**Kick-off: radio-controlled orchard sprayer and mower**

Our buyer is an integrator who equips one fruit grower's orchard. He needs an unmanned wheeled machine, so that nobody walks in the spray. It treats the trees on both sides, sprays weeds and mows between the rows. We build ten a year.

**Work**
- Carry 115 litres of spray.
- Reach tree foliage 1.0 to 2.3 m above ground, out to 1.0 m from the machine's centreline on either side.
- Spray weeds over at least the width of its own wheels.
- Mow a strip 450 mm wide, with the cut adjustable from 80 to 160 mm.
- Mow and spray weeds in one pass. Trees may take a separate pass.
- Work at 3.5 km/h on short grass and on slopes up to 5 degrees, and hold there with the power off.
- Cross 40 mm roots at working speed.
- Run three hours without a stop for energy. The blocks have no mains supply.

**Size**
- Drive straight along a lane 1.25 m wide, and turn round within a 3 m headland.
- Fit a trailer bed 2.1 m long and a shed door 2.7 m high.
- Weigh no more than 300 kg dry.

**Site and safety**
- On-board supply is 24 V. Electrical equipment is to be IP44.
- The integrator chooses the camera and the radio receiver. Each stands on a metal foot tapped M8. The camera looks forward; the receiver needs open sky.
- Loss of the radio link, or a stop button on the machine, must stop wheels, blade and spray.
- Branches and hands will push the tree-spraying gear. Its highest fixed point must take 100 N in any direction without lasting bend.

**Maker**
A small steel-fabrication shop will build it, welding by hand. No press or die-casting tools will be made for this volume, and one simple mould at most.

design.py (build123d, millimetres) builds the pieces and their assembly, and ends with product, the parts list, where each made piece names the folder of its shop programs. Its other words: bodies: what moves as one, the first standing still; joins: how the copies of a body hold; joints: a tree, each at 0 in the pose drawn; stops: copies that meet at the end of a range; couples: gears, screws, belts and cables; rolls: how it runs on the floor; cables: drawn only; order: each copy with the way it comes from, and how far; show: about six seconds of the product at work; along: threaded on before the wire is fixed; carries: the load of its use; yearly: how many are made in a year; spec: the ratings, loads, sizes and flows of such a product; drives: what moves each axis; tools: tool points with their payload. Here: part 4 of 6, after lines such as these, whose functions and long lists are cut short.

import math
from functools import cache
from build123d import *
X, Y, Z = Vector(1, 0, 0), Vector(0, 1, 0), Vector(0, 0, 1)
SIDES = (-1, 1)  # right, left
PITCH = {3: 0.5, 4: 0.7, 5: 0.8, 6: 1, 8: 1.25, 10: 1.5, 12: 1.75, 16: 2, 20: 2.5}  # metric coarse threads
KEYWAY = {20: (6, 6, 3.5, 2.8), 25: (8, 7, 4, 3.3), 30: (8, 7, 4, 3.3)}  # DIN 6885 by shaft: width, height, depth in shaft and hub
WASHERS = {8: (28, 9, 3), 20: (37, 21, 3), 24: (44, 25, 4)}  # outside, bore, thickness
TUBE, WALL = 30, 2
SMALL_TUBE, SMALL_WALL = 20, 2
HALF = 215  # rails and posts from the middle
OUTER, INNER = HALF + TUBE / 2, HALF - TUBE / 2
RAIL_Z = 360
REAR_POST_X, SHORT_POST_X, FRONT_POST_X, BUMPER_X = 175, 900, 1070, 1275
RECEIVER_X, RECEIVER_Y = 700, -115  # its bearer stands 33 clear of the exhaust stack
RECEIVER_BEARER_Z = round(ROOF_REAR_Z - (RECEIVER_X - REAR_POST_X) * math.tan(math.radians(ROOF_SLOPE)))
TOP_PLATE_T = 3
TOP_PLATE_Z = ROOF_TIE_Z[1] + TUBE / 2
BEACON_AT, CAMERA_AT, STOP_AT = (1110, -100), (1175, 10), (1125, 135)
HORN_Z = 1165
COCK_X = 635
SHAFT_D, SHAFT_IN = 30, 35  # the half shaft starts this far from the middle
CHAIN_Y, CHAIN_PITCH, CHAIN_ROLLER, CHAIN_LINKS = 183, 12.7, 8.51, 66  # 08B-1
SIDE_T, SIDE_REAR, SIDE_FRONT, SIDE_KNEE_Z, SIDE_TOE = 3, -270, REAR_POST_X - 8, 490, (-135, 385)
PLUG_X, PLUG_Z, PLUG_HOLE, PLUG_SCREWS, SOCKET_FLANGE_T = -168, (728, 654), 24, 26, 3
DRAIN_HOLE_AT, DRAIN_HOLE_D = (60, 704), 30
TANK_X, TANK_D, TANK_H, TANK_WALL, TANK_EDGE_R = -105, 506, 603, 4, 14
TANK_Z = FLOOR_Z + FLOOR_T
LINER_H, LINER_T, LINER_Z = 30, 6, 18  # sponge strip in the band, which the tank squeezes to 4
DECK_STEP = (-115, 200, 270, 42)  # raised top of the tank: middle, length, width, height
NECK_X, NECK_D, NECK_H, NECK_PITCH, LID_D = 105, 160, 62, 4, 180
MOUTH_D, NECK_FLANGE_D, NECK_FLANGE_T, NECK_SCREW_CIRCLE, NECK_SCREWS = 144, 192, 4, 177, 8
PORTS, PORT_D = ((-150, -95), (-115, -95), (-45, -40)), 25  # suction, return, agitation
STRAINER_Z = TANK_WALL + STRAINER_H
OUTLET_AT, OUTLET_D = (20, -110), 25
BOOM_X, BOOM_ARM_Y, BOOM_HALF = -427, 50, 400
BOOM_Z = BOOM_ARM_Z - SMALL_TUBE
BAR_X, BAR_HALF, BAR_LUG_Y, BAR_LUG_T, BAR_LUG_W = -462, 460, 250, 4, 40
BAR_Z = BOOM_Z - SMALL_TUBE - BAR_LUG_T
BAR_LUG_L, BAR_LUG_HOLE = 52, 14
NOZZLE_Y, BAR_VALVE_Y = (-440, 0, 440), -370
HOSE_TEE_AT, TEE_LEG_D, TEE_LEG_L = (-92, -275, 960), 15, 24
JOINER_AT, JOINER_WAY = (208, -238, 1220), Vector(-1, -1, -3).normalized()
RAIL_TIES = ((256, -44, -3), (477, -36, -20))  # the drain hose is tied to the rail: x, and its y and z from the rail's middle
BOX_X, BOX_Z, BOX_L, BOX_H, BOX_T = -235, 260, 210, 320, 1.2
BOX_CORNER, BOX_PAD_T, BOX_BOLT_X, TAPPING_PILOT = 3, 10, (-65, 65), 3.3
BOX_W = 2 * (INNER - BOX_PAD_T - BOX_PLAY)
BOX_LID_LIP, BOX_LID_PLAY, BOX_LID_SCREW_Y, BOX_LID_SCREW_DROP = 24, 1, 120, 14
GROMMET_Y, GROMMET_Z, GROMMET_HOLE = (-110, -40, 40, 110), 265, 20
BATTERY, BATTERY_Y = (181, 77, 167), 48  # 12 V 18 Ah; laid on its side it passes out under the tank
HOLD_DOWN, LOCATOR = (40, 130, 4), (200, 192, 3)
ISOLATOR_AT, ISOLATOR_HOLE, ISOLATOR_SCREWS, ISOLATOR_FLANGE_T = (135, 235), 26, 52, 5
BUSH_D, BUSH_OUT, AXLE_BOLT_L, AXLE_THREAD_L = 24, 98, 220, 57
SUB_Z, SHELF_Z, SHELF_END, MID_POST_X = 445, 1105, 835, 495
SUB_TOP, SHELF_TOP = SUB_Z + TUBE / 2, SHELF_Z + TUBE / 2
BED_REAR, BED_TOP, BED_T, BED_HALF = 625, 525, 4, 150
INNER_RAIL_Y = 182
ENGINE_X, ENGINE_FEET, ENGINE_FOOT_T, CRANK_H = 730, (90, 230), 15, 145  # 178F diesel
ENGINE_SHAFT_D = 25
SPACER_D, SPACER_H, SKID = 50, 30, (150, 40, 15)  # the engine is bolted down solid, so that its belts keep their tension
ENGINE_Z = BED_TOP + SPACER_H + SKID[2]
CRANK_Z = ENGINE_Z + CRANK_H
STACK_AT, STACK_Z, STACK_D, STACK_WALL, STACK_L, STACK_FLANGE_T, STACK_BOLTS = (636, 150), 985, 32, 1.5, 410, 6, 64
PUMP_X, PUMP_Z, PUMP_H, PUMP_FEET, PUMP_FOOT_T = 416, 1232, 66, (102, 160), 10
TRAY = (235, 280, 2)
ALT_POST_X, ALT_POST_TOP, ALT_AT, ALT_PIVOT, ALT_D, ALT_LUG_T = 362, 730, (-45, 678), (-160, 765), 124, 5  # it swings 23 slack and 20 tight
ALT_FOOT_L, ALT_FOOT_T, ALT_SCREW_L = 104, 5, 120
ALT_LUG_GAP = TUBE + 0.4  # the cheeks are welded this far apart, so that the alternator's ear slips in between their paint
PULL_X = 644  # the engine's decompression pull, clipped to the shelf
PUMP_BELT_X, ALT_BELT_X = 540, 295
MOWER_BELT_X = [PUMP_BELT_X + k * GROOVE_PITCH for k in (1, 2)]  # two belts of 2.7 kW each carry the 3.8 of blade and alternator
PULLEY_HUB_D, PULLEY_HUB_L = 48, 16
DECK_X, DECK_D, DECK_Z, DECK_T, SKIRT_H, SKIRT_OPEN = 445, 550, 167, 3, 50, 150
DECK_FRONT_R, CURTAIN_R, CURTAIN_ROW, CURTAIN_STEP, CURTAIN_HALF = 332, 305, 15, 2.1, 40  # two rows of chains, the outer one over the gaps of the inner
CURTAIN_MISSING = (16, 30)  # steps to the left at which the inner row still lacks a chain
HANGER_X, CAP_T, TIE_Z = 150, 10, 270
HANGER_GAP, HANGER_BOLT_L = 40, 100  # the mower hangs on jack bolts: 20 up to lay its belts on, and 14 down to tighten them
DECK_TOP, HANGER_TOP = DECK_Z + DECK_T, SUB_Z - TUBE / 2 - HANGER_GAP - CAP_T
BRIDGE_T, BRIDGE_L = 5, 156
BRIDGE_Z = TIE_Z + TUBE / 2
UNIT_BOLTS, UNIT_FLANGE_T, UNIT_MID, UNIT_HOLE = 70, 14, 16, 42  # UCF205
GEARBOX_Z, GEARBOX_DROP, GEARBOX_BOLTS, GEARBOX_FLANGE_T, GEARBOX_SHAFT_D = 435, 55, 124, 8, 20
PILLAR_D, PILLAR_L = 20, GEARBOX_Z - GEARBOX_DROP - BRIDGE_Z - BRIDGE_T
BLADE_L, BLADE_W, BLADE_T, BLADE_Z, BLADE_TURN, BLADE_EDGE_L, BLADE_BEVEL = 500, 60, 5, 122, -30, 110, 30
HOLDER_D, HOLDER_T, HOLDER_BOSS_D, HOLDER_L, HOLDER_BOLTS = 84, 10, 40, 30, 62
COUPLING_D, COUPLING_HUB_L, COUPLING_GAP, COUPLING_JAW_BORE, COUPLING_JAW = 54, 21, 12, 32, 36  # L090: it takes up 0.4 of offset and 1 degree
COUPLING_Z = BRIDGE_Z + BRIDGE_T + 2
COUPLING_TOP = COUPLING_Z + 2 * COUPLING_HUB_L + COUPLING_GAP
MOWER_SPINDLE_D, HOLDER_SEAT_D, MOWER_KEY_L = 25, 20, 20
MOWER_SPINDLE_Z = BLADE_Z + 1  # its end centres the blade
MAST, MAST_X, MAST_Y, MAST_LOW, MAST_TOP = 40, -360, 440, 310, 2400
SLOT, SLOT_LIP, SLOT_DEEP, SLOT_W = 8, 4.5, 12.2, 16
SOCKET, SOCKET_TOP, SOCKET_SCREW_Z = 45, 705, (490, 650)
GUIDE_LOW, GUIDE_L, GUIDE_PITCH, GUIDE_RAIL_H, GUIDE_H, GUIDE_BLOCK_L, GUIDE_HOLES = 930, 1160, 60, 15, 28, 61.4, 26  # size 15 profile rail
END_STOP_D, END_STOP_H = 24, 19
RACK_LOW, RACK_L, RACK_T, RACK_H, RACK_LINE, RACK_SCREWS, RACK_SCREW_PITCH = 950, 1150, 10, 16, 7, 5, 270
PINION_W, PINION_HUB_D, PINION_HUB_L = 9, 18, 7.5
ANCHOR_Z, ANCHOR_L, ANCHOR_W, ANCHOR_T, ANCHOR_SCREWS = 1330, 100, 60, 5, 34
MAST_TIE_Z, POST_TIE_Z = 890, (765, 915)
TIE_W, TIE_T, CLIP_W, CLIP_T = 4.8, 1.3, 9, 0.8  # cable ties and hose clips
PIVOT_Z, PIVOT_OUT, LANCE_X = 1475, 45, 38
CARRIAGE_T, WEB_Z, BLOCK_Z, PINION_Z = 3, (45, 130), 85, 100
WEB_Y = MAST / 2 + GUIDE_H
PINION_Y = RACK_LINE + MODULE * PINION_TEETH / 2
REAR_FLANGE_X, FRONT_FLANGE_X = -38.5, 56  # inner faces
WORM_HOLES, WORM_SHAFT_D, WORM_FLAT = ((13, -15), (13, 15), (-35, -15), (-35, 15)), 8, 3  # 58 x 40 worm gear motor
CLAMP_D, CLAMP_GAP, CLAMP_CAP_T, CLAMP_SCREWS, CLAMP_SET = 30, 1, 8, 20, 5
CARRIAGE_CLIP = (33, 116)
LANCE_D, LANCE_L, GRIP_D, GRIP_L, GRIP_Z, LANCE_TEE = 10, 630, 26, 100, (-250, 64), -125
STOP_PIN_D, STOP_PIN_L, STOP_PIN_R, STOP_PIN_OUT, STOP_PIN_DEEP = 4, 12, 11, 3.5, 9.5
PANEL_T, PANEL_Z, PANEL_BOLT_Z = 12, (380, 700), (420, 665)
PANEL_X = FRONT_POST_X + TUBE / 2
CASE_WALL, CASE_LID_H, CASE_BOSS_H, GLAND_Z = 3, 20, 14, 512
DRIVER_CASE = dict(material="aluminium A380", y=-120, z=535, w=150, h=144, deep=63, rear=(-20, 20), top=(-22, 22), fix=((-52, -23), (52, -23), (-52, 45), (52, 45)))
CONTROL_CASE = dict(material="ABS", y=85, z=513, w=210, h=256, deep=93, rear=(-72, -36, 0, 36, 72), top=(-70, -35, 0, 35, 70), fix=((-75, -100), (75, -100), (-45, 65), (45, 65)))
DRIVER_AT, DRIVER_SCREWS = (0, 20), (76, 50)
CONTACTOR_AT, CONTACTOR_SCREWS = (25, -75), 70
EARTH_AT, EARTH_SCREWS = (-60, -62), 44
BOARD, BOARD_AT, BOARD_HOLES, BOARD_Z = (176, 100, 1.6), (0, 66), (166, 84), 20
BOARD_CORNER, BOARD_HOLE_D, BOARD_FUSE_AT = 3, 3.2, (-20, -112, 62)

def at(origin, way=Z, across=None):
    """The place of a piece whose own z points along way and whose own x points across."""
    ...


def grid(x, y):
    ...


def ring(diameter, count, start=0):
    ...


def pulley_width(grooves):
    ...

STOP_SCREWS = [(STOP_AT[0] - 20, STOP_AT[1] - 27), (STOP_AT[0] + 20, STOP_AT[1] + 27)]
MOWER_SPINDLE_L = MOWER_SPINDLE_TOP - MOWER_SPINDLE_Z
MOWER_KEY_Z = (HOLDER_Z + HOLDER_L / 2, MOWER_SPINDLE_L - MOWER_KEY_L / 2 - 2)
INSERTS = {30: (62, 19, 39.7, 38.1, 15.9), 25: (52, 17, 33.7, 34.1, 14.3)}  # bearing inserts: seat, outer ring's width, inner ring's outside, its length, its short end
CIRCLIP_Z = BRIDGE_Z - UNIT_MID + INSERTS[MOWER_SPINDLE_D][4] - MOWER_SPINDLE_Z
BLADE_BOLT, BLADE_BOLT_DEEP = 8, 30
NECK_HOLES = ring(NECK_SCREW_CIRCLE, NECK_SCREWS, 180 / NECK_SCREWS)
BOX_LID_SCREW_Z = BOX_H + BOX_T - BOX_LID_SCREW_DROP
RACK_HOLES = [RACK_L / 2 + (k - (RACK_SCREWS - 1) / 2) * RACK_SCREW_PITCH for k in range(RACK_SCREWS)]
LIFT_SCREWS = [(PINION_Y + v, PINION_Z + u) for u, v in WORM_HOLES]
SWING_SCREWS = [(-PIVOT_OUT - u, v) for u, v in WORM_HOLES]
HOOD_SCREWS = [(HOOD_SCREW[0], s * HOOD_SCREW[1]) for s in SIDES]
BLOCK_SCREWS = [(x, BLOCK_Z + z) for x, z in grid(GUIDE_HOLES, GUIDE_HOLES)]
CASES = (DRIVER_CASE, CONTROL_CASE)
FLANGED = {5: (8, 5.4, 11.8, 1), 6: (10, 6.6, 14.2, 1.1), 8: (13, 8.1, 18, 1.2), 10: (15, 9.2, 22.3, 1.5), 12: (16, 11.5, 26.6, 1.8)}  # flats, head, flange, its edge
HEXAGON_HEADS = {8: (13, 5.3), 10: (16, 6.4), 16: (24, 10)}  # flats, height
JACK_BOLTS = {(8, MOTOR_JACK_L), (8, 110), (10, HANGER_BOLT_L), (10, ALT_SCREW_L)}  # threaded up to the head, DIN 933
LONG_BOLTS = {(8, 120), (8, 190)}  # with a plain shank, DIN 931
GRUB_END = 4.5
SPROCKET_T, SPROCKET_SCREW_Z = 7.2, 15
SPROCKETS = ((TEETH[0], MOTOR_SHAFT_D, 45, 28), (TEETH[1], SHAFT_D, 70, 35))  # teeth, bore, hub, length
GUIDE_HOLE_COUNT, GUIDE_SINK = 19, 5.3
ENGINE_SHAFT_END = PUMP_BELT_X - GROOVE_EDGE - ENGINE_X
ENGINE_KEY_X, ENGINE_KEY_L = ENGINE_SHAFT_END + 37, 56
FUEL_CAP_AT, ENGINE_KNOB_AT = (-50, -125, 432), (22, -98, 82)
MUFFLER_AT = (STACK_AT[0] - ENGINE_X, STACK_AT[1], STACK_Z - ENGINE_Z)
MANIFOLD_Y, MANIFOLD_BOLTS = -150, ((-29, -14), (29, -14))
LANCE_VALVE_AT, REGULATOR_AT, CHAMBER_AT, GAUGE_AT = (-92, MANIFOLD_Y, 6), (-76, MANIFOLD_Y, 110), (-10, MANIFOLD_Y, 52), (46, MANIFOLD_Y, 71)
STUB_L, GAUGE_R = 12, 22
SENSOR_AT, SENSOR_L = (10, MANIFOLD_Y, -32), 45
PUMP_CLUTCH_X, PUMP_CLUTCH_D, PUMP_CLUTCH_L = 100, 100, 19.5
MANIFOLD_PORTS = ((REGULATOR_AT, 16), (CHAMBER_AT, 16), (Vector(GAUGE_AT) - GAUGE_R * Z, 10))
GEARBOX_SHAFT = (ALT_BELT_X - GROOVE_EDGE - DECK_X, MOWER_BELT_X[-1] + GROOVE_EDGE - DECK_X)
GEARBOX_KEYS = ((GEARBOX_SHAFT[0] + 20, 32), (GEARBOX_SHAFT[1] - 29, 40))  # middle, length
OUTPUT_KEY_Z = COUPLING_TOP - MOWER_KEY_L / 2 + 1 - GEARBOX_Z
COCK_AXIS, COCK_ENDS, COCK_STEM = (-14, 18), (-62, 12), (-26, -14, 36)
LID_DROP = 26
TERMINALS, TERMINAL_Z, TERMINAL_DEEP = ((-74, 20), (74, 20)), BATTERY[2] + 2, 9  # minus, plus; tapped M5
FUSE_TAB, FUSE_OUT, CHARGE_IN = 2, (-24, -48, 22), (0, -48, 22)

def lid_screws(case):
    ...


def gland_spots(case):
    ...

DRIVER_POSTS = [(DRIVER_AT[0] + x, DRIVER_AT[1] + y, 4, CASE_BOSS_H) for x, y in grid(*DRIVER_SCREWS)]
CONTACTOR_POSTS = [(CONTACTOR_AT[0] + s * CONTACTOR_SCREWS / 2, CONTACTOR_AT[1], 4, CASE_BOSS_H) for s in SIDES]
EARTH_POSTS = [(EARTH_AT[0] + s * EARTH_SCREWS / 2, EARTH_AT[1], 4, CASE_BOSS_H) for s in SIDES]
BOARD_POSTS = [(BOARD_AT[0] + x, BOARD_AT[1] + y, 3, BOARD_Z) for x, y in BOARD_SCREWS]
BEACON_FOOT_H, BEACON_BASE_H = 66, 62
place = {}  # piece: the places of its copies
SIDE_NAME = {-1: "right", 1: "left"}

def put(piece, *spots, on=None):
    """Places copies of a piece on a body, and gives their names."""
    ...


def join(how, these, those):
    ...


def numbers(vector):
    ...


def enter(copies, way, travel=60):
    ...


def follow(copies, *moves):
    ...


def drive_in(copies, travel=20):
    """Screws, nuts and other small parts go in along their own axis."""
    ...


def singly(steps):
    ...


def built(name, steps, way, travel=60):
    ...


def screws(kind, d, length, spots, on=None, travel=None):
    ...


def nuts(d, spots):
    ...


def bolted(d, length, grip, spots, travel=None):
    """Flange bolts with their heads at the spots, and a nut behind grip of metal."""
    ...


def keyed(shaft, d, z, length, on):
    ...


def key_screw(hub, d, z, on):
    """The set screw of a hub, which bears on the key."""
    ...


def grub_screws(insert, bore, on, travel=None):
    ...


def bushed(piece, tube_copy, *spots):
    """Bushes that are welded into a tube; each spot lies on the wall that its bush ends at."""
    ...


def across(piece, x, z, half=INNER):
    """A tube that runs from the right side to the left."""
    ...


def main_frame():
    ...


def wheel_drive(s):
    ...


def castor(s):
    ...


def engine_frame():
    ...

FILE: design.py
def mower():
    deck, skirt = put("Deck", Pos(DECK_X, 0, DECK_Z)), put("Deck skirt", Pos(DECK_X, 0, DECK_Z - SKIRT_H))
    corners = [(DECK_X + x, y) for x, y in grid(2 * HANGER_X, 2 * INNER_RAIL_Y)]
    hangers, caps = put("Hanger", *[Pos(x, y, DECK_TOP) for x, y in corners]), put("Hanger cap", *[Pos(x, y, HANGER_TOP) for x, y in corners])
    ties = put("Hanger tie", *[at((DECK_X - HANGER_X + TUBE / 2, s * INNER_RAIL_Y, TIE_Z), X) for s in SIDES])
    bridge = put("Bridge", Pos(DECK_X, 0, BRIDGE_Z))
    chains = put("Curtain chain", *[Pos(DECK_X, 0, DECK_Z) * Rot(0, 0, k * CURTAIN_STEP) * Pos(CURTAIN_R + k % 2 * CURTAIN_ROW, 0)
                                    for k in range(-CURTAIN_HALF, CURTAIN_HALF + 1) if k not in CURTAIN_MISSING])
    join("weld", deck, skirt + hangers + chains)
    join("weld", bridge, ties)
    for k, (hanger, cap) in enumerate(zip(hangers, caps)):
        join("weld", [hanger], [cap, ties[k % 2]])
    steps = [*enter(deck, Z), *enter(skirt + chains, -Z), *enter(hangers, Z), *enter(caps + ties, Z), *enter(bridge, Z)]

    turning = lambda z: Pos(DECK_X, 0, z) * Rot(0, 0, BLADE_TURN)
    floors = ((DECK_TOP, Z, DECK_T, 30), (BRIDGE_Z, -Z, BRIDGE_T, 35))  # one bearing stands on the deck, the other hangs under the bridge
    for z, way, t, length in floors:
        unit = put("Flange unit", at((DECK_X, 0, z), way)) + put("Flange unit insert", turning(z) * at(UNIT_MID * way, way), on="blade")
        heads = [at(Vector(DECK_X + x, y, z) - t * way, -way) for x, y in grid(UNIT_BOLTS, UNIT_BOLTS)]
        steps += follow(unit, 5 * way, 200 * X) + bolted(10, length, t + UNIT_FLANGE_T, heads)
    spindle = turning(MOWER_SPINDLE_Z)
    steps += enter(put("Blade spindle", spindle, on="blade"), -Z, MOWER_SPINDLE_L) + enter(put("Circlip", spindle * Pos(0, 0, CIRCLIP_Z), on="blade"), Z, 40)
    for z, way, _, _ in floors:
        steps += grub_screws(turning(z) * at(UNIT_MID * way, way), MOWER_SPINDLE_D, "blade")
    for d, z in zip((HOLDER_SEAT_D, MOWER_SPINDLE_D), MOWER_KEY_Z):
        steps += keyed(spindle, d, z, MOWER_KEY_L, "blade")
    under, low_hub = turning(BLADE_Z) * at((0, 0, 0), -Z), turning(COUPLING_Z)
    steps += [*enter(put("Blade holder", turning(BLADE_Z + BLADE_T), on="blade"), -Z), *enter(put("Blade", turning(BLADE_Z), on="blade"), -Z),
              *drive_in(put("Blade washer", under, on="blade")), *screws("Bolt", BLADE_BOLT, 25, [under * Pos(0, 0, WASHERS[BLADE_BOLT][2])], "blade"),
              *screws("Bolt", 8, 16, [under * Pos(x, y) for x, y in ring(HOLDER_BOLTS, 2)], "blade"),
              *enter(put("Spindle coupling hub", low_hub, on="blade"), Z), *key_screw(low_hub, MOWER_SPINDLE_D, COUPLING_HUB_L / 2, "blade"),
              *enter(put("Coupling spider", low_hub * Pos(0, 0, COUPLING_HUB_L), on="blade"), Z)]

    centre, posts = Pos(DECK_X, 0, GEARBOX_Z), [(DECK_X + x, y) for x, y in grid(GEARBOX_BOLTS, GEARBOX_BOLTS)]
    output = turning(GEARBOX_Z) * Rot(0, 0, 60)
    high_hub = output * at((0, 0, COUPLING_TOP - GEARBOX_Z), -Z)
    gearbox = [*enter(put("Gearbox", centre) + put("Gearbox shaft", centre, on="gearbox input") + put("Gearbox output", output, on="blade"), Z),
               *keyed(output, GEARBOX_SHAFT_D, OUTPUT_KEY_Z, MOWER_KEY_L, "blade"), *enter(put("Gearbox coupling hub", high_hub, on="blade"), -Z),
               *key_screw(high_hub, GEARBOX_SHAFT_D, COUPLING_HUB_L / 2, "blade")]
    steps += [*enter(put("Gearbox pillar", *[Pos(x, y, BRIDGE_Z + BRIDGE_T) for x, y in posts]), Z), *built("gearbox", gearbox, Z, 120),
              *bolted(8, 120, GEARBOX_FLANGE_T + PILLAR_L + BRIDGE_T, [Pos(x, y, GEARBOX_Z - GEARBOX_DROP + GEARBOX_FLANGE_T) for x, y in posts])]
    for piece, grooves, end, (x, length), way in zip(("Gearbox pulley", "Twin pulley"), (1, 2), GEARBOX_SHAFT, GEARBOX_KEYS, (X, -X)):
        hub = centre * at((end, 0, 0), way, Z)
        steps += [*keyed(centre * at((0, 0, 0), X, Z), GEARBOX_SHAFT_D, x, length, "gearbox input"), *enter(put(piece, hub, on="gearbox input"), -way),
                  *key_screw(hub, GEARBOX_SHAFT_D, pulley_width(grooves) + PULLEY_HUB_L / 2, "gearbox input")]
    # With their nuts slack, the four bolts are turned into the caps until the belts are right; then one nut locks each to its rail, and one to its cap.
    return [*screws("Bolt", 10, HANGER_BOLT_L, [Pos(x, y, SUB_TOP) for x, y in corners]),
            *enter(put("Nut M10", *[at((x, y, SUB_Z - TUBE / 2), -Z) for x, y in corners]), -Z, 80),
            *enter(put("Nut M10", *[Pos(x, y, HANGER_TOP + CAP_T) for x, y in corners]), -Z, 40), *built("mower", steps, -Z, 400)]


ALT_REACH = Vector(0, ALT_AT[0], ALT_AT[1] - GEARBOX_Z)


def engine():
    feet, base = [(ENGINE_X + x, y) for x, y in grid(*ENGINE_FEET)], Pos(ENGINE_X, 0, ENGINE_Z)
    steps = [*enter(put("Engine spacer", *[Pos(x, y, BED_TOP) for x, y in feet]), Z),
             *enter(put("Engine skid", *[Pos(ENGINE_X, s * ENGINE_FEET[1] / 2, BED_TOP + SPACER_H) for s in SIDES]), Z)]
    unit = [copy for piece in ("Crankcase", "Fuel tank", "Fan shroud", "Recoil starter", "Muffler", "Air cleaner", "Starter motor") for copy in put(piece, base)]
    unit += put("Crankshaft", base, on="crank") + put("Fuel cap", base * Pos(FUEL_CAP_AT)) + put("Engine knob", base * at(ENGINE_KNOB_AT, -Y))
    shaft = at((ENGINE_X, 0, CRANK_Z), X, Z)
    hub = shaft * Pos(0, 0, ENGINE_SHAFT_END)
    ready = [*enter(unit, Z), *keyed(shaft, ENGINE_SHAFT_D, ENGINE_KEY_X, ENGINE_KEY_L, "crank"), *enter(put("Engine pulley", hub, on="crank"), -X, 70),
             *key_screw(hub, ENGINE_SHAFT_D, pulley_width(3) + PULLEY_HUB_L / 2, "crank")]
    flange, stack = put("Stack flange", Pos(*STACK_AT, STACK_Z)), put("Exhaust stack", Pos(*STACK_AT, STACK_Z + STACK_FLANGE_T))
    pull = put("Engine pull", Pos(PULL_X, -HALF, SHELF_Z))
    join("weld", flange, stack)
    join("clamp", pull, ["Shelf rail-1"])
    return [*steps, {"group": "engine", "steps": ready}, *follow(["@engine"], 5 * Z, 800 * X),
            *[step for x, y in feet for step in follow(put("Bolt M10x80", at((x, y, BED_TOP - BED_T), -Z)), -85 * Z, (ENGINE_X + 80 - x) * X, -400 * Z)],
            *nuts(10, [Pos(x, y, ENGINE_Z + ENGINE_FOOT_T) for x, y in feet]), *enter(pull, -Y, 40),
            *built("stack", enter(flange, Z) + enter(stack, Z), Z),
            *screws("Bolt", 8, 16, [Pos(STACK_AT[0], STACK_AT[1] + s * STACK_BOLTS / 2, STACK_Z + STACK_FLANGE_T) for s in SIDES]),
            {"put": put("Mower belt", *[at((x, 0, CRANK_Z), X, -Z) for x in MOWER_BELT_X]), "in_place": "wound"}]  # endless, and laid over the pulleys while slack


def pump():
    """It stands on four jack bolts, whose nuts lift it to tighten the belt."""
    feet, centre, low = [(PUMP_X + x, y) for x, y in grid(*PUMP_FEET)], Pos(PUMP_X, 0, PUMP_Z), PUMP_Z - PUMP_H
    unit = (put("Pump case", centre) + put("Pump manifold", centre) + put("Pump shaft", centre * at((0, 0, 0), X), on="pump")
            + put("Pump clutch", centre * at((PUMP_CLUTCH_X, 0, 0), X))
            + put("Air chamber", centre * Pos(CHAMBER_AT)) + put("Regulator knob", centre * Pos(REGULATOR_AT)) + put("Pump gauge", centre * at(GAUGE_AT, -Y)))
    return [*bolted(8, 110, TUBE + TRAY[2], [at((x, y, SHELF_Z - TUBE / 2), -Z) for x, y in feet]),
            *enter(put("Nut M8", *[at((x, y, low), -Z) for x, y in feet]), Z), *enter(unit, Z, 120),
            *screws("Bolt", 8, 60, [centre * at((x, MANIFOLD_Y - 25, z), -Y) for x, z in MANIFOLD_BOLTS]), *nuts(8, [Pos(x, y, low + PUMP_FOOT_T) for x, y in feet]),
            *drive_in(put("Lance valve", centre * at(LANCE_VALVE_AT, -X, -Z)) + put("Pressure sensor", centre * at(SENSOR_AT, -Z))),
            {"put": put("Pump belt", at((PUMP_BELT_X, 0, CRANK_Z), X, Z)), "in_place": "wound"}]  # endless, and laid over the pulleys while slack

def alternator():
    """It hangs between two cheeks; a screw through the post pushes it out to tighten the belt."""
    unit = put("Alternator", Pos(0, *ALT_AT)) + put("Alternator rotor", at((0, *ALT_AT), X), on="alternator")
    spot = lambda y, way: at((ALT_POST_X, y, ALT_AT[1]), way)
    outer_nut, inner_nut = put("Nut M10", spot(-INNER_RAIL_Y - TUBE / 2, -Y), spot(-INNER_RAIL_Y + TUBE / 2, Y))
    screw = put(f"Bolt M10x{ALT_SCREW_L}", spot(ALT_AT[0] - ALT_D / 2 - ALT_SCREW_L, -Y))
    return [*built("tension screw", enter(screw, -Y) + enter([outer_nut], Y, ALT_SCREW_L), -Y, ALT_SCREW_L), *drive_in([inner_nut], 70), *enter(unit, Y, 400),
            *bolted(10, 60, ALT_LUG_GAP + 2 * ALT_LUG_T, [at((ALT_POST_X + ALT_LUG_GAP / 2 + ALT_LUG_T, *ALT_PIVOT), X)]),
            {"put": put("Alternator belt", at((ALT_BELT_X, 0, GEARBOX_Z), X, ALT_REACH)), "in_place": "wound"}]  # endless, and laid over the pulleys while slack


BOX = Pos(BOX_X, 0, BOX_Z)
CELLS = {s: BOX * Pos(0, s * BATTERY_Y, BOX_T) * Rot(0, 0, 90 + s * 90) for s in SIDES}  # end for end, so that their link is short
FUSE = CELLS[1] * Pos(*TERMINALS[1], TERMINAL_Z)
DRIVE_FUSE_AT = BOX * Pos(30, 132, 255)
ISOLATOR = BOX * at((BOX_T - BOX_L / 2, *ISOLATOR_AT), -X)


def battery_box():
    tray = put("Battery tray", BOX)
    front, back = put("Battery front", BOX * at((BOX_L / 2 - BOX_T, 0, 0), X)), put("Battery back", BOX * at((-BOX_L / 2, 0, 0), X))
    pads = put("Battery pad", *[at((BOX_X, s * BOX_W / 2, RAIL_Z), s * Y) for s in SIDES])
    locator = put("Battery locator", BOX * Pos(0, 0, BOX_T))
    join("weld", tray, front + back + pads + locator)
    top = BOX_T + BATTERY[2]
    steps = [*enter(tray, Z), *enter(locator, X, BOX_L), *enter(front, X), *enter(back, -X), *drive_in(pads),
             *enter(put("Box grommet", *[BOX * at((BOX_L / 2 - BOX_T, y, GROMMET_Z), X) for y in GROMMET_Y]), X, 20),
             *follow(put("Isolator", ISOLATOR), 15 * X, 150 * Z), *drive_in(put("Isolator key", ISOLATOR, on="isolator key"), 30),
             *bolted(5, 16, BOX_T + ISOLATOR_FLANGE_T, [ISOLATOR * Pos(s * ISOLATOR_SCREWS / 2, 0, BOX_T) for s in SIDES]),
             *enter(put("Battery", *CELLS.values()), Z, BOX_H), *enter(put("Battery clamp", BOX * Pos(0, 0, top)), Z, 170),
             *bolted(8, 190, top + HOLD_DOWN[2], [BOX * at((0, 0, 0), -Z)]), *enter(put("Main fuse", FUSE), Z, 30), *screws("Bolt", 5, 10, [FUSE * Pos(0, 0, FUSE_TAB)]),
             *screws("Bolt", 5, 8, [CELLS[s] * Pos(*TERMINALS[k], TERMINAL_Z) for s, k in ((-1, 0), (-1, 1), (1, 0))]),
             *enter(put("Drive fuse", DRIVE_FUSE_AT), Z, 80),
             *enter(put("Battery lid", BOX * at((BOX_LID_PLAY / 2, 0, BOX_H + BOX_T), -Z, Y)), Z),
             *drive_in(put("Tapping screw 4.2x9.5", *[BOX * at((-BOX_L / 2 - BOX_T, s * BOX_LID_SCREW_Y, BOX_LID_SCREW_Z), -X) for s in SIDES]))]
    bolts = [at((BOX_X + x, s * OUTER, RAIL_Z), s * Y) for s in SIDES for x in BOX_BOLT_X]
    return [*built("battery box", steps, -Z, 400), *screws("Bolt", 8, 40, bolts)]


TANK = Pos(TANK_X, 0, TANK_Z)


def tank():
    """It is fitted out on the bench. Only its floor and the lined band touch it: no fitting bears on the frame."""
    shell, outlet = put("Tank", TANK), put("Tank outlet", TANK * Pos(*OUTLET_AT, TANK_WALL))
    strainer, mouth = put("Strainer", TANK * Pos(*PORTS[0], STRAINER_Z)), TANK * Pos(NECK_X, 0, TANK_H)
    ports = [TANK * Pos(x, y, TANK_H + DECK_STEP[3]) for x, y in PORTS]
    grommets = put("Suction grommet", ports[0]) + put("Return grommet", *ports[1:])
    liner = put("Band liner", TANK * Pos(0, 0, LINER_Z))
    join("press", grommets, shell)
    join("glue", liner, ["Tank band-1"])
    join("rests", shell, ["Tank floor-1"])
    join("rests", strainer, shell)
    steps = [*enter(shell, Z), *follow(outlet, 100 * Z, Vector(NECK_X - OUTLET_AT[0], -OUTLET_AT[1]), 700 * Z),
             *follow(strainer, 100 * Z, Vector(NECK_X - PORTS[0][0], -PORTS[0][1]), 700 * Z),
             *drive_in(put("Outlet nut", TANK * at((*OUTLET_AT, 0), -Z)), 100), *drive_in(put("Filler neck", mouth)),
             *drive_in(put("Tank bolt", *[mouth * Pos(x, y, NECK_FLANGE_T) for x, y in NECK_HOLES])),
             *[step for x, y in NECK_HOLES for step in follow(put("Tank nut", mouth * at((x, y, -TANK_WALL), -Z)), -20 * Z, Vector(-x, -y), 120 * Z)],
             *drive_in(put("Tank lid", mouth * Pos(0, 0, NECK_H)), 40), *drive_in(grommets)]
    return [*enter(liner, Z), *built("tank", steps, Z, 100), *drive_in(put("Side grommet", *[at((DRAIN_HOLE_AT[0], s * OUTER, DRAIN_HOLE_AT[1]), s * Y) for s in SIDES]))]


COCK = at((COCK_X, -OUTER, RAIL_Z), -Y)


def drain_cock():
    return enter(put("Drain cock", COCK) + put("Cock handle", COCK * Pos(COCK_STEM), on="cock handle"), -Y) + screws("Bolt", 6, 40, [at((COCK_X, -INNER, RAIL_Z), Y)])


COCK_LINE = (-OUTER - COCK_AXIS[1], RAIL_Z + COCK_AXIS[0])
TEE_LEGS = [X.rotate(Axis.Y, -angle) for angle in (30, 150, 270)]


def dressing():
    """What goes on with the hoses and cables."""
    tee, tee_clips = put("Hose tee", Pos(HOSE_TEE_AT)), put("Tee clip", *[at(Vector(HOSE_TEE_AT) + 18 * leg, leg, -Y) for leg in TEE_LEGS])
    cock_clips = put("Drain clip", *[at((COCK_X + x + s * (CLIP_W / 2 + 1), *COCK_LINE), s * X, -Y) for s, x in zip(SIDES, COCK_ENDS)])
    rail_ties = [copy for piece, (x, _, _) in zip(("Rear rail tie", "Front rail tie"), RAIL_TIES) for copy in put(piece, at((x, -HALF, RAIL_Z), X))]
    post_ties = put("Post tie", *[Pos(FRONT_POST_X, -HALF, z) for z in POST_TIE_Z])
    mast_ties = put("Mast tie", *[at((MAST_X, s * MAST_Y, MAST_TIE_Z), -s * Z) for s in SIDES])
    join("clamp", tee_clips, tee)
    join("tie", rail_ties, ["Rail-1"])
    join("tie", post_ties, ["Front post-1"])
    for n, tie in enumerate(mast_ties, 1):
        join("tie", [tie], [f"Mast-{n}"])
    return [*enter(tee, -Y), *drive_in(tee_clips + cock_clips, 15), *enter(put("Hose joiner", at(JOINER_AT, JOINER_WAY, Y.cross(JOINER_WAY))), -Y),
            {"put": rail_ties + post_ties + mast_ties, "in_place": "tied"}]


NOZZLES = [Pos(BAR_X, y, BAR_Z - SMALL_TUBE / 2) for y in NOZZLE_Y]


def spray_bar():
    bar = across("Spray bar", BAR_X, BAR_Z, BAR_HALF)
    lugs = put("Bar lug", *[Pos(BOOM_X - BAR_LUG_HOLE, s * BAR_LUG_Y, BAR_Z + SMALL_TUBE / 2) for s in SIDES])
    join("weld", bar, lugs)
    steps = [*enter(bar, Z), *bushed("Short bush", bar, *[Pos(BAR_X, y, BAR_Z - SMALL_TUBE / 2) for y in NOZZLE_Y]), *enter(lugs, Z),
             *enter(put("Bar nozzle", *NOZZLES[:-1]) + put("End nozzle", NOZZLES[-1]), -Z),
             *screws("Bolt", 6, 30, [Pos(BAR_X, y, BAR_Z + SMALL_TUBE / 2) for y in NOZZLE_Y])]
    on_beam = lambda y: Pos(BOOM_X, y, BOOM_Z + SMALL_TUBE / 2)
    return [*built("spray bar", steps, -X), *bolted(6, 35, SMALL_TUBE + BAR_LUG_T, [on_beam(s * BAR_LUG_Y) for s in SIDES]),
            *enter(put("Bar valve", Pos(BOOM_X, BAR_VALVE_Y, BOOM_Z - SMALL_TUBE / 2)), -Z), *screws("Bolt", 6, 30, [on_beam(BAR_VALVE_Y)])]


def on_mast(s, x, y, z):
    """A point from the mast's middle at the height of the swing axis; y points inward."""
    return Vector(MAST_X + x, s * (MAST_Y - y), PIVOT_Z + z)


def carriage(s):
    side, inward = SIDE_NAME[s], -s * Y
    slide, gear, lance = f"{side} carriage", f"{side} pinion", f"{side} lance"
    spot = lambda x, y, z, way, turn=None: at(on_mast(s, x, y, z), way, turn)
    rear, front = REAR_FLANGE_X - CARRIAGE_T, FRONT_FLANGE_X + CARRIAGE_T
    lift, swing = spot(rear, PINION_Y, PINION_Z, X, Z), spot(front, -PIVOT_OUT, 0, -X, Z)
    pinion, hub = lift * Pos(0, 0, CARRIAGE_T + 1), swing * Pos(0, 0, CARRIAGE_T + 1)
    cap = spot(LANCE_X - CLAMP_GAP / 2 - CLAMP_CAP_T, -PIVOT_OUT, 0, X, Z)
    along = lambda z: Pos(on_mast(s, LANCE_X, -PIVOT_OUT, z))
    pipe, grip, joint = put("Lance tube", along(0), on=lance), put("Lance grip", along(GRIP_Z[0]), on=lance), put("Lance joint", along(GRIP_Z[1]), on=lance)
    wand = put("Lance wand", along(0), on=f"{side} wand") + put("Lance nozzle", along(LANCE_L + 4), on=f"{side} wand")
    clamp = put("Lance hub", hub, on=lance) + put("Lance cap", cap, on=lance)
    pin = put("Stop pin", hub * Pos(-STOP_PIN_R, 0, -STOP_PIN_OUT), on=lance)
    join("clamp", clamp, pipe)
    join("press", grip, pipe)
    join("crimp", joint, pipe + wand[:1])
    join("press", pin, clamp[:1])
    return [*enter(put(f"{side.capitalize()} carriage", Pos(on_mast(s, 0, 0, 0)), on=slide), Z),
            *enter(put("Lift motor", lift, on=slide) + put("Lift motor shaft", lift, on=gear), -X),
            *screws("Cap screw", 4, 8, [spot(REAR_FLANGE_X, y, z, X) for y, z in LIFT_SCREWS], slide),
            *enter(put("Pinion", pinion, on=gear), X, 20), *screws("Set screw", 4, 6, [pinion * at((WORM_FLAT + 6, 0, PINION_HUB_L / 2), X)], gear),
            *enter(put("Swing motor", spot(front, -PIVOT_OUT, 0, -X, -inward), on=slide) + put("Swing motor shaft", swing, on=lance), X),
            *screws("Cap screw", 4, 8, [spot(FRONT_FLANGE_X, y, z, -X) for y, z in SWING_SCREWS], slide),
            *enter(put("Motor hood", spot(front, 0, 0, X, inward), on=slide), X),
            *drive_in(put("Tapping screw 2.9x9.5", *[spot(FRONT_FLANGE_X, y, z, -X) for y, z in HOOD_SCREWS], on=slide)),
            *built(f"{side} hub", enter(clamp[:1], X) + enter(pin, X, 15), -X, 20), *screws("Set screw", 4, 12, [hub * at((WORM_FLAT + 12, 0, CLAMP_SET), X)], lance),
            *enter(pipe + grip + joint + wand, -X, 20), *enter(clamp[1:], -X, 20),
            *screws("Cap screw", 4, 16, [cap * at((x, y, 0), -Z) for x, y in ring(CLAMP_SCREWS, 2, 90)], lance),
            *enter(put("Conduit clip", spot(CARRIAGE_CLIP[0], WEB_Y + CARRIAGE_T, CARRIAGE_CLIP[1], inward), on=slide), inward),
            *screws("Cap screw", 4, 8, [spot(CARRIAGE_CLIP[0], WEB_Y, CARRIAGE_CLIP[1], -inward)], slide)]


def mast(s):
    side, inward = SIDE_NAME[s], -s * Y
    face = lambda way, z, off=0: at(Vector(MAST_X, s * MAST_Y, z) + way * (MAST / 2 + off), way, Z)
    middle = GUIDE_LOW + GUIDE_L / 2
    rail_screws = [middle + (k - GUIDE_HOLE_COUNT // 2) * GUIDE_PITCH for k in range(0, GUIDE_HOLE_COUNT, 3)]
    stops = (GUIDE_LOW - END_STOP_D / 2, GUIDE_LOW + GUIDE_L + END_STOP_D / 2, SOCKET_TOP + END_STOP_D / 2)  # by the third, the mast comes to rest on its socket
    rack_screws, anchor_screws = [RACK_LOW + z for z in RACK_HOLES], [ANCHOR_Z + k * ANCHOR_SCREWS / 2 for k in SIDES]
    slots = [(inward, z) for z in rail_screws] + [(-X, z) for z in rack_screws] + [(-inward, z) for z in anchor_screws]
    anchor = at(on_mast(s, 0, -MAST / 2, ANCHOR_Z - PIVOT_Z), -inward)
    steps = [*enter(put("Mast", Pos(MAST_X, s * MAST_Y, MAST_LOW)), Z),
             *enter(put("Slot nut M8", *[face(-X, z, -SLOT_LIP) for z in SOCKET_SCREW_Z], *[face(inward, z, -SLOT_LIP) for z in stops[::2]]), -Z, GUIDE_LOW - MAST_LOW + 20),
             *enter(put("Slot nut M4", *[face(way, z, -SLOT_LIP) for way, z in slots]), Z, MAST_TOP - GUIDE_LOW + 50),
             *enter(put("Slot nut M8", face(inward, stops[1], -SLOT_LIP)), Z, MAST_TOP - GUIDE_LOW - GUIDE_L + 20),
             *enter(put("Guide rail", face(inward, middle)) + put("Guide block", face(inward, PIVOT_Z + BLOCK_Z), on=f"{side} carriage"), inward),
             *screws("Cap screw", 4, 20, [face(inward, z, GUIDE_RAIL_H - GUIDE_SINK) for z in rail_screws]),
             *enter(put("End stop", *[face(inward, z) for z in stops]), inward), *screws("Bolt", 8, 30, [face(inward, z, END_STOP_H) for z in stops]),
             *enter(put("Rack", at((MAST_X - (MAST + RACK_T) / 2, s * MAST_Y, RACK_LOW), Z, -s * X)), -X),
             *screws("Button screw", 4, 20, [face(-X, z, RACK_T) for z in rack_screws]),
             *built(f"{side} carriage unit", carriage(s), inward, 160),
             *screws("Cap screw", 4, 8, [at(on_mast(s, x, WEB_Y + CARRIAGE_T, z), inward) for x, z in BLOCK_SCREWS], f"{side} carriage"),
             *enter(put("Conduit anchor", anchor), -X), *screws("Cap screw", 4, 16, [face(-inward, z, ANCHOR_T) for z in anchor_screws]),
             *enter(put("Conduit clip", anchor * at((-ANCHOR_L, 0, 0), -Z)), inward), *screws("Cap screw", 4, 10, [anchor * Pos(-ANCHOR_L, 0, ANCHOR_T)])]
    sockets = [at((PLUG_X, s * (OUTER + SIDE_T), z), s * Y) for z in PLUG_Z]
    panel_sockets = put("Panel socket", sockets[0]) + put("Encoder socket", sockets[1])
    plugs = put("Motor plug", sockets[0] * Pos(0, 0, SOCKET_FLANGE_T)) + put("Encoder plug", sockets[1] * Pos(0, 0, SOCKET_FLANGE_T))
    for lead, socket in zip(plugs, panel_sockets):
        join("press", [lead], [socket])  # a coupling ring locks it
    return [*built(f"{side} mast", steps, Z, SOCKET_TOP - MAST_LOW + 10), *screws("Bolt", 8, 12, [face(-X, z, WALL) for z in SOCKET_SCREW_Z]),
            *drive_in(panel_sockets), *screws("Cap screw", 3, 8, [socket * Pos(x, y, SOCKET_FLANGE_T) for socket in sockets for x, y in grid(PLUG_SCREWS, PLUG_SCREWS)]),
            *drive_in(plugs)]


def on_panel(case):
    return at((PANEL_X + PANEL_T, case["y"], case["z"]), X)


def controls():
    driver, control = on_panel(DRIVER_CASE), on_panel(CONTROL_CASE)
    tops = lambda frame, posts, t: [frame * Pos(x, y, high + t) for x, y, _, high in posts]
    steps = [*enter(put("Panel", at((PANEL_X, 0, 0), X)), X), *enter(put("Driver case", driver) + put("Control case", control), X)]
    for case, frame in zip(CASES, (driver, control)):
        steps += screws("Bolt", 5, 20, [frame * at((x, y, -PANEL_T), -Z) for x, y in case["fix"]])
        steps += drive_in(put("Cable gland", *[frame * spot for spot in gland_spots(case)]), 30)
    inside = (put("Wheel driver", driver * Pos(*DRIVER_AT, CASE_BOSS_H)) + put("Contactor", control * Pos(*CONTACTOR_AT, CASE_BOSS_H))
              + put("Earth bar", control * Pos(*EARTH_AT, CASE_BOSS_H)) + put("Control board", control * Pos(*BOARD_AT, BOARD_Z)))
    steps += [*enter(inside, X, 100), *screws("Cap screw", 4, 10, tops(driver, DRIVER_POSTS, 3) + tops(control, CONTACTOR_POSTS + EARTH_POSTS, 3)),
              *screws("Cap screw", 3, 8, tops(control, BOARD_POSTS, BOARD[2])), *enter(put("Board fuse", control * Pos(BOARD_FUSE_AT)), X)]
    for lid, case, frame in zip(("Driver lid", "Control lid"), CASES, (driver, control)):
        steps += enter(put(lid, frame * Pos(0, 0, case["deep"])), X)
        steps += screws("Cap screw", 4, 25, [frame * Pos(x, y, case["deep"] + CASE_LID_H - 4) for x, y in lid_screws(case)])
    return built("panel", steps, X) + singly(bolted(6, 50, PANEL_T + TUBE, [at((PANEL_X + PANEL_T, s * HALF, z), X) for s in SIDES for z in PANEL_BOLT_Z]))


DECK_PLATE_TOP = TOP_PLATE_Z + TOP_PLATE_T


def signals():
    top, under = DECK_PLATE_TOP, lambda x, y: at((x, y, TOP_PLATE_Z), -Z)
    lens = Pos(*BEACON_AT, top + BEACON_FOOT_H + BEACON_BASE_H)
    beacon = put("Beacon base", Pos(*BEACON_AT, top)) + put("Beacon lens", lens) + put("Beacon ring", lens)
    stop = put("Stop box", Pos(*STOP_AT, top)) + put("Stop head", Pos(*STOP_AT, top), on="stop button")
    return [*enter(beacon, Z), *enter(put("Camera", Pos(*CAMERA_AT, top)), Z), *screws("Bolt", 8, 16, [under(*BEACON_AT), under(*CAMERA_AT)]),
            *enter(stop, Z), *screws("Cap screw", 4, 12, [under(x, y) for x, y in STOP_SCREWS]),
            *enter(put("Receiver", Pos(RECEIVER_X, RECEIVER_Y, RECEIVER_BEARER_Z + TUBE / 2)), Z),
            *screws("Bolt", 8, 40, [at((RECEIVER_X, RECEIVER_Y, RECEIVER_BEARER_Z - TUBE / 2), -Z)]),
            *enter(put("Horn", at((PANEL_X, -HALF, HORN_Z), X)), X), *screws("Bolt", 6, 40, [at((PANEL_X - TUBE, -HALF, HORN_Z), -X)])]


frame_steps, right_drive, left_drive = main_frame(), wheel_drive(-1), wheel_drive(1)
order = [*frame_steps, *drain_cock(), *left_drive, *right_drive, *engine_frame(), *mower(), *engine(), *pump(), *alternator(), *controls(), *battery_box(),
         *castor(-1), *castor(1), *tank(), *spray_bar(), *mast(-1), *mast(1), *signals(), *dressing()]

# ---------------------------------------------------------------- the product

GREEN, RED, BLACK, ZINC = "#3fae2a paint", "#c8201e paint", "black paint", "zinc steel"
S235, S355, C45, DC01, ALUMINIUM = "mild steel S235", "structural steel S355", "steel C45", "steel DC01", "aluminium 6061-T6"


def made(material, finish, *names):
    return {name: {"folder": name.lower().replace(" ", "_"), "material": material, "finish": finish} for name in names}


def bought(what, material, finish, grams, *threads, **more):
    return {"bought": what, "material": material, "finish": finish, "grams": grams, **({"threads": list(threads)} if threads else {}), **more}


def thread(male, d, start, end, pitch=None):
    return {"male": male, "d": d, "pitch": pitch or PITCH[d], "from": numbers(start), "to": numbers(end)}


def tapped(d, spot, deep, pitch=None):
    """A female thread that starts at a place and runs down its axis."""
    return thread(False, d, spot.position, (spot * Pos(0, 0, -deep)).position, pitch)


def fastener_grams(d, height, shank_length):
    flats, _, flange, edge = FLANGED[d]
    return round(0.00785 * (0.866 * flats ** 2 * height + 0.785 * ((flange ** 2 - flats ** 2) * edge + d ** 2 * shank_length)), 1)


def bolt_entry(d, length):
    threaded, grams = min(2 * d + (6 if length <= 125 else 12), length - 2 * PITCH[d]), fastener_grams(d, FLANGED[d][1], length)
    what = f"hex flange bolt M{d} x {length}, class 8.8, zinc plated, DIN 6921"
    if (d, length) in JACK_BOLTS | LONG_BOLTS:
        flats, high = HEXAGON_HEADS[d]
        what, grams = f"hex bolt M{d} x {length} with plain shank, class 8.8, zinc plated, DIN 931", round(0.00785 * (0.866 * flats ** 2 * high + 0.785 * d ** 2 * length), 1)
    if (d, length) in JACK_BOLTS:
        what, threaded = f"hex screw M{d} x {length}, threaded up to the head, class 8.8, zinc plated, DIN 933", length - 3 * PITCH[d]
    return bought(what, "steel, class 8.8", ZINC, grams, thread(True, d, (0, 0, threaded - length), (0, 0, -length)))


def fasteners():
    """The entries of bolts, nuts, screws and keys, from their names. Whatever goes into a tapped hole goes in with thread locker."""
    standards = {"Cap screw": "ISO4762", "Button screw": "ISO7380", "Set screw": "ISO4026", "Tapping screw": "TAPPING", "Lock nut": "ISO7040", "Washer": "ISO7089"}
    entries = {}
    for name in place:
        kind, _, size = name.rpartition(" ")
        if kind in standards:
            entries[name] = {"bought": f"{standards[kind]} {size}"}
        elif kind == "Bolt":
            entries[name] = bolt_entry(*map(int, size[1:].split("x")))
        elif kind == "Nut":
            d = int(size[1:])
            entries[name] = bought(f"serrated flange nut M{d}, class 8, zinc plated, DIN 6923", "steel, class 8", ZINC, fastener_grams(d, d, -d), thread(False, d, (0, 0, 0), (0, 0, d)))
        elif kind == "Slot nut":
            entries[name] = bought(f"T-slot nut for profile, slot 8, {size}, drop-in with ball, steel", "steel", ZINC, 14, tapped(int(size[1:]), Pos(0, 0, 1.2), 7.6))
        elif kind == "Key":
            entries[name] = bought(f"parallel key DIN6885 A {size.replace('x', ' x ')}, steel C45", C45, "steel", round(math.prod(map(int, size.split("x"))) * 0.0075))
    return entries


def insert(what, bore, grams):
    _, _, rim, long, short = INSERTS[bore]
    return bought(what, "bearing steel 100Cr6", "steel", grams,
                  *[tapped(6, Rot(0, 0, a) * at((rim / 2, 0, long - short - GRUB_END), X), (rim - bore) / 2) for a in (120, 240)])


def chain_wheel(teeth, bore, hub, _, grams):
    width, _, _, deep = KEYWAY[bore]
    return bought(f"sprocket 08B-1, {teeth} teeth, bore {bore}, keyway {width}", C45, "blackened steel", grams, tapped(6, at((hub / 2, 0, SPROCKET_SCREW_Z), X), (hub - bore) / 2 - deep))


def coupling(bore, grams):
    return bought(f"jaw coupling hub L090, bore {bore}, keyway {KEYWAY[bore][0]}, tapped M6", "sintered steel", "blackened steel", grams,
                  tapped(6, at((COUPLING_D / 2, 0, COUPLING_HUB_L / 2), X), (COUPLING_D - bore) / 2 - KEYWAY[bore][3]))


def wall_box(case, posts, finish, grams):
    return bought(box_name(case), case["material"], finish, grams, *[tapped(4, Pos(x, y, case["deep"]), 12) for x, y in lid_screws(case)],
                  *[tapped(5, at((x, y, 0), -Z), 10) for x, y in case["fix"]], *[tapped(d, Pos(x, y, high), 9) for x, y, d, high in posts],
                  *[tapped(20, spot, 8, 1.5) for spot in gland_spots(case)])


def box_name(case):
    return f"enclosure {case['w']} x {case['h']} x {case['deep'] + CASE_LID_H}, {case['material']}, IP65, with lid gasket and threaded inserts"


ENGINE = "air-cooled diesel engine 178F, 7 hp, electric start 24 V 90 A, fuel solenoid 24 V that stops it when off, shaft 25 mm"
PUMP = "three-plunger spray pump, 22 l/min at 1200 rpm, with bypass regulator for 2 to 35 bar and electromagnetic pulley clutch 24 V 25 W, 25 N m"
GEARBOX = "bevel gearbox 1:1, through shaft 20 mm, with electromagnetic clutch and blade brake 24 V 25 W, 20 N m"
ALTERNATOR = "alternator 24 V 45 A, self-exciting, with regulator and SPA pulley"
WHEEL_MOTOR = "DC gear motor 24 V 500 W, 25:1, 112 rpm, 38 N m at 26 A, with spring brake 24 V 8 W 1 N m and Hall sensor, shaft 20 mm, IP54"
LIFT_MOTOR = "worm gear motor 24 V 30 rpm, 1.8 N m, 58 x 40, shaft 8 mm, with Hall encoder, IP54"
SWING_MOTOR = "worm gear motor 24 V 10 rpm, 3.5 N m, 58 x 40, shaft 8 mm, with Hall encoder, IP54"
REAR_WHEEL = "quad wheel 19 x 8-8, pneumatic tyre on a steel rim, PCD 110"
CASTOR_WHEEL = "pneumatic wheel 13 x 5.00-6, steel rim, sealed ball bearings for a 16 mm axle"
PILLOW_BLOCK = "UCP206 pillow block bearing, 30 mm bore, with two grub screws"
FLANGE_UNIT = "UCF205 four-bolt flange bearing, 25 mm bore, with two grub screws"
SWIVEL_BEARING = "sealed ball bearing 6205-2RS, 25 x 52 x 15"
GUIDE = f"profile rail and carriage 15, standard, rail {GUIDE_L} long"
LANCE = "spray lance 900 mm with a sprung break-back joint (2.3 N m straight, 7 at 60 degrees), hollow cone, 35 bar"
BEACON = "rotating beacon 24 V 10 W, amber, steel stem tapped M8"
ISOLATOR_SWITCH = "battery isolator switch 200 A 48 V, quarter turn, with key"
BALL_VALVE = "ball valve for 19 mm hose, with a brass insert in its foot"
STOP = "emergency stop button in a 68 mm box, latching, 2 NC, 10 A, IP65"
WORM_THREADS = [tapped(4, Pos(x, y), 6) for x, y in WORM_HOLES]
FOOT_THREAD, STEM_THREAD = tapped(8, at((0, 0, 0), -Z), 16), tapped(6, at((0, 0, 0), -Z), 12)
HANGING_THREAD, STUB_THREAD = tapped(6, Pos(), 12), thread(True, 16, (0, 0, 0), (0, 0, -STUB_L))
RUBBER, BRASS, DARK_BLUE, ORANGE = "black rubber", "brass", "#1d3f5e paint", "#f2601c plastic"

pieces = {
    **made(S235, GREEN, "Rail", "Bumper", "Cross tube", "Axle beam", "Bearing pad", "Motor stand", "Rear beam", "Floor bearer", "Receiver bearer", "Foot tube",
           "Mast socket", "Foot plate", "Side plate", "Arch rib", "Rear rib", "Slant rib", "Brace", "Rear post", "Front post", "Short post", "Top rail", "Post sleeve",
           "Outrigger arm", "Outrigger end", "Outrigger tie", "Castor mount", "Boom arm", "Boom beam", "Tank floor", "Tank band", "Top plate",
           "Engine rail", "Inner rail", "Engine bed", "Shelf rail", "Pump bearer", "Pump tray", "Alternator post", "Alternator lug", "Shelf post", "Middle post", "Front lug",
           "Deck", "Deck skirt", "Hanger", "Hanger cap", "Hanger tie", "Bridge", "Swivel plate", "Swivel housing", "Fork crown", "Fork leg", "Axle bush",
           "Spray bar", "Bar lug", "Large bush", "Medium bush", "Small bush", "Short bush",
           "Tapped bush", "Loom tray", "Alternator foot", "Guide sleeve", "Height plate", "Skid leg", "Skid shoe"),
    **made(S355, GREEN, "Swivel spindle"),
    **made(S235, ZINC, "Bearing spacer", "Gearbox pillar", "Battery clamp"),
    **made("alloy steel 42CrMo4", "blackened steel", "Half shaft"),  # bar that comes quenched and tempered
    **made(C45, "blackened steel", "Wheel hub", "Blade spindle", "Blade holder", "Pinion"),
    **made(C45, ZINC, "Rack"),
    **made("wear steel 450 HB", BLACK, "Blade"),
    **made(ALUMINIUM, "black anodised aluminium", "Engine pulley", "Gearbox pulley", "Twin pulley", "Engine spacer", "Lance hub", "Lance cap"),
    **made(S235, BLACK, "Stack flange", "Exhaust stack"),  # silicone paint for 600 degrees
    **made(S235, BLACK, "Engine skid", "Right carriage", "Left carriage", "Conduit anchor"),
    **made(DC01, RED, "Battery tray", "Battery front", "Battery back", "Battery lid"),
    **made(S235, RED, "Battery pad", "Battery locator"),
    **made("aluminium 6063-T6", "aluminium", "Mast"),
    **made("acetal (POM)", "black plastic", "End stop"),
    **made("ASA", "black plastic", "Motor hood"),
    **made("HDPE", "#f1eee4 plastic", "Tank"),
    **made("plywood", "birch", "Panel"),
    **made("FR4", "green plastic", "Control board"),
    **fasteners(),
    "Axle bolt": bought(f"hex bolt M16 x {AXLE_BOLT_L} with plain shank, class 8.8, zinc plated, DIN 931", "steel, class 8.8", ZINC, 375,
                        thread(True, 16, (0, 0, AXLE_THREAD_L - AXLE_BOLT_L), (0, 0, -AXLE_BOLT_L))),
    "Tank bolt": bought("hex flange bolt M5 x 16, stainless A4, DIN 6921", "stainless steel 316", "stainless steel", 5, thread(True, 5, (0, 0, -1.6), (0, 0, -16))),
    "Tank nut": bought("serrated flange nut M5, stainless A4, DIN 6923", "stainless steel 316", "stainless steel", 2, thread(False, 5, (0, 0, 0), (0, 0, 5))),
    "Hub washer": bought("hardened washer 25 x 44 x 4, 300 HV, chamfered, for M24", "steel, hardened", ZINC, 32),
    "Blade washer": bought("thick washer 9 x 28 x 3 for M8, ISO 7094", "steel", ZINC, 13),
    "Split pin": bought("split pin 4 x 32, ISO 1234", "steel", ZINC, 3, set=True),
    "Stop pin": bought("coiled spring pin 4 x 12, ISO 8748, stainless", "stainless spring steel 301", "stainless steel", 1),
    "Circlip": bought("circlip for a 25 mm shaft, 1.2 thick, DIN 471", "spring steel", "blackened steel", 2, flexible=True),
    "Spindle coupling hub": coupling(MOWER_SPINDLE_D, 370),
    "Gearbox coupling hub": coupling(GEARBOX_SHAFT_D, 395),
    "Coupling spider": bought("spider for jaw coupling L090, polyurethane, 24 N m", "TPU", "#1f55c8 plastic", 20),
    "Bearing outer ring": bought(SWIVEL_BEARING, "bearing steel 100Cr6", "steel", 88),
    "Bearing inner ring": bought(SWIVEL_BEARING, "bearing steel 100Cr6", "steel", 42),
    "Pillow block": bought(PILLOW_BLOCK, "cast iron", "#2f5d46 paint", 1160),
    "Pillow block insert": insert(PILLOW_BLOCK, SHAFT_D, 140),
    "Flange unit": bought(FLANGE_UNIT, "cast iron", "#2f5d46 paint", 745),
    "Flange unit insert": insert(FLANGE_UNIT, MOWER_SPINDLE_D, 86),
    "Motor sprocket": chain_wheel(*SPROCKETS[0], 341),
    "Wheel sprocket": chain_wheel(*SPROCKETS[1], 1550),
    "Chain": bought(f"roller chain 08B-1, simplex, {CHAIN_LINKS} pitches, with joining link", "steel", "blackened steel", 590),
    "Curtain chain": bought("short-link chain 6 x 18.5, plain steel, cut to 3 links", S235, GREEN, 43),  # painted with the deck
    "Pump belt": bought("cogged wedge belt XPA 1482", "rubber", RUBBER, 165),
    "Mower belt": bought("cogged wedge belt XPA 807", "rubber", RUBBER, 92),
    "Alternator belt": bought("cogged wedge belt XPA 732", "rubber", RUBBER, 84),
    "Rear tyre": bought(REAR_WHEEL, "rubber", "#24211f rubber", 4000),
    "Rear rim": bought(REAR_WHEEL, "steel", BLACK, 2000),
    "Castor tyre": bought(CASTOR_WHEEL, "rubber", "#24211f rubber", 1500),
    "Castor rim": bought(CASTOR_WHEEL, "steel", BLACK, 1100),
    "Castor bearings": bought(CASTOR_WHEEL, "steel", "steel", 200),
    "Wheel motor": bought(WHEEL_MOTOR, "aluminium and steel", "#5b5348 paint", 4800),
    "Wheel motor shaft": bought(WHEEL_MOTOR, "steel", "steel", 170),
    "Lift motor": bought(LIFT_MOTOR, "zinc and steel", BLACK, 390, *WORM_THREADS),
    "Lift motor shaft": bought(LIFT_MOTOR, "steel", "steel", 19),
    "Swing motor": bought(SWING_MOTOR, "zinc and steel", BLACK, 390, *WORM_THREADS),
    "Swing motor shaft": bought(SWING_MOTOR, "steel", "steel", 19),
    "Guide rail": bought(GUIDE, "hardened steel", "steel", 1680),
    "Guide block": bought(GUIDE, "hardened steel", "steel", 180, *[tapped(4, Pos(x, y, GUIDE_H), 6) for x, y in grid(GUIDE_HOLES, GUIDE_HOLES)]),
    "Crankcase": bought(ENGINE, "aluminium A380", "#a9a9a4 paint", 17500),
    "Crankshaft": bought(ENGINE, "steel", "steel", 8000),
    "Fuel tank": bought(ENGINE, "steel", DARK_BLUE, 1400),
    "Fan shroud": bought(ENGINE, "steel", DARK_BLUE, 900),
    "Recoil starter": bought(ENGINE, "steel", BLACK, 800),
    "Muffler": bought(ENGINE, "steel", BLACK, 1500, *[tapped(8, Pos(MUFFLER_AT) * Pos(0, s * STACK_BOLTS / 2), 14) for s in SIDES]),
    "Air cleaner": bought(ENGINE, "PP", "black plastic", 500),
    "Starter motor": bought(ENGINE, "steel", BLACK, 2300),
    "Fuel cap": bought(ENGINE, "PA6", "black plastic", 60),
    "Engine knob": bought(ENGINE, "PA6", "#d0281e plastic", 40),
    "Engine pull": bought("pull knob with Bowden cable, in a clip for 30 mm tube", "PA6", "black plastic", 45),
    "Pump case": bought(PUMP, "aluminium A380", "#7a1c1c paint", 2700, *[tapped(8, at((x, MANIFOLD_Y + 25, z), -Y), 14) for x, z in MANIFOLD_BOLTS]),
    "Pump manifold": bought(PUMP, "brass", BRASS, 1900, tapped(13.16, at(LANCE_VALVE_AT, -X), 11, 1.337), tapped(13.16, at(SENSOR_AT, -Z), 11, 1.337),
                            *[tapped(d, Pos(top), STUB_L + 3) for top, d in MANIFOLD_PORTS]),
    "Pump shaft": bought(PUMP, "cast iron", BLACK, 1800),
    "Pump clutch": bought(PUMP, "steel", ZINC, 750),
    "Pressure sensor": bought("pressure transducer G1/4, 0 to 40 bar, 5 V, IP67", "stainless steel 316", "stainless steel", 55, thread(True, 13.16, (0, 0, 0), (0, 0, -9), 1.337)),
    "Air chamber": bought(PUMP, "stainless steel 304", "stainless steel", 420, STUB_THREAD),
    "Regulator knob": bought(PUMP, "PA6", "black plastic", 80, STUB_THREAD),
    "Pump gauge": bought(PUMP, "stainless steel 304", "stainless steel", 100, thread(True, 10, (0, -GAUGE_R, 0), (0, -GAUGE_R - STUB_L, 0))),
    "Gearbox": bought(GEARBOX, "aluminium A380", "#6c7074 paint", 2500),
    "Gearbox shaft": bought(GEARBOX, "steel", "steel", 900),
    "Gearbox output": bought(GEARBOX, "steel", "steel", 1200),
    "Alternator": bought(ALTERNATOR, "aluminium A380", "aluminium", 2300),
    "Alternator rotor": bought(ALTERNATOR, "steel", ZINC, 1400),
    "Lance valve": bought("solenoid valve G1/4, 24 V 8 W, normally closed, 40 bar", "brass", BRASS, 320, thread(True, 13.16, (0, 0, 0), (0, 0, -9), 1.337)),
    "Bar valve": bought("solenoid valve for 8 mm hose, 24 V 8 W, normally closed, 40 bar", "brass", "black plastic", 320, HANGING_THREAD),
    "Bar nozzle": bought("nozzle body with two barbs and flat fan tip 110 degrees, 0.75 l/min at 2.75 bar", "brass", BRASS, 85, HANGING_THREAD),
    "End nozzle": bought("nozzle body with one barb and flat fan tip 110 degrees, 0.75 l/min at 2.75 bar", "brass", BRASS, 80, HANGING_THREAD),
    "Lance tube": bought(LANCE, "stainless steel 304", "stainless steel", 115),
    "Lance joint": bought(LANCE, "rubber EPDM", ORANGE, 130),
    "Lance wand": bought(LANCE, "stainless steel 304", "stainless steel", 125, thread(True, 10, (0, 0, LANCE_L + 4), (0, 0, LANCE_L + 12), 1)),
    "Lance grip": bought(LANCE, "PP", ORANGE, 35),
    "Lance nozzle": bought(LANCE, "PP", ORANGE, 45, tapped(10, at((0, 0, 0), -Z), 10, 1)),
    "Hose tee": bought("hose tee for 8 mm hose", "brass", "black plastic", 60),
    "Hose joiner": bought("hose joiner for 8 mm hose, with crimped ferrules", "brass", "blackened steel", 25),
    "Tee clip": bought("worm-drive hose clip 10 to 16, stainless", "stainless steel 304", "stainless steel", 8),

    "Drain clip": bought("worm-drive hose clip 16 to 27, stainless", "stainless steel 304", "stainless steel", 11),
    **{name: bought("cable tie 4.8 x 300, natural", "PA6", "white plastic", 2, flexible=True) for name in ("Rear rail tie", "Front rail tie", "Mast tie")},
    "Post tie": bought("cable tie 4.8 x 200, black", "PA6", "black plastic", 1, flexible=True),
    "Band liner": bought(f"self-adhesive EPDM sponge strip {LINER_H} x {LINER_T}", "foam", RUBBER, 40),
    "Strainer": bought("suction strainer for 13 mm hose, stainless mesh", "stainless steel 304", "stainless steel", 110),
    "Drain cock": bought(BALL_VALVE, "PP", "black plastic", 105, STEM_THREAD),
    "Cock handle": bought(BALL_VALVE, "PP", "black plastic", 15),
    "Tank lid": bought(f"vented tank lid, {NECK_D} mm", "PP", "#f1eee4 plastic", 190, tapped(NECK_D, Pos(), LID_DROP, NECK_PITCH)),
    "Filler neck": bought(f"threaded ring for a {NECK_D} mm tank lid, with flange and EPDM gasket", "PP", "#f1eee4 plastic", 240,
                          thread(True, NECK_D, (0, 0, NECK_H), (0, 0, NECK_H - LID_DROP - 2 * NECK_PITCH), NECK_PITCH)),
    "Tank outlet": bought("tank outlet M24 for 19 mm hose, with EPDM gasket", "PP", "black plastic", 30, thread(True, 24, (0, 0, 0), (0, 0, -28), 2)),
    "Outlet nut": bought("back nut M24 for a tank outlet", "PP", "black plastic", 10, tapped(24, Pos(0, 0, 12), 12, 2)),
    "Battery": bought("AGM starter battery 12 V 18 Ah, 220 A cold, for charging from an alternator, 181 x 77 x 167, brass terminals M5", "ABS", "black plastic", 5600,
                      *[tapped(5, Pos(x, y, TERMINAL_Z), TERMINAL_DEEP) for x, y in TERMINALS]),
    "Main fuse": bought("twin terminal fuse holder with MIDI fuses 125 A and 60 A, 32 V", "brass", "red plastic", 80),
    "Drive fuse": bought("in-line fuse holder with MIDI fuse 70 A 32 V", "PA6", "black plastic", 35),
    "Board fuse": bought("in-line fuse holder with blade fuse 15 A 32 V", "PA6", "black plastic", 12),
    "Isolator": bought(ISOLATOR_SWITCH, "PA6-GF30", "black plastic", 110),
    "Isolator key": bought(ISOLATOR_SWITCH, "PA6-GF30", "#d0281e plastic", 10),
    "Driver case": wall_box(DRIVER_CASE, DRIVER_POSTS, "#c9ccce paint", 560),  # of metal, to shed the driver's 9 W
    "Driver lid": bought(box_name(DRIVER_CASE), DRIVER_CASE["material"], "#c9ccce paint", 270),
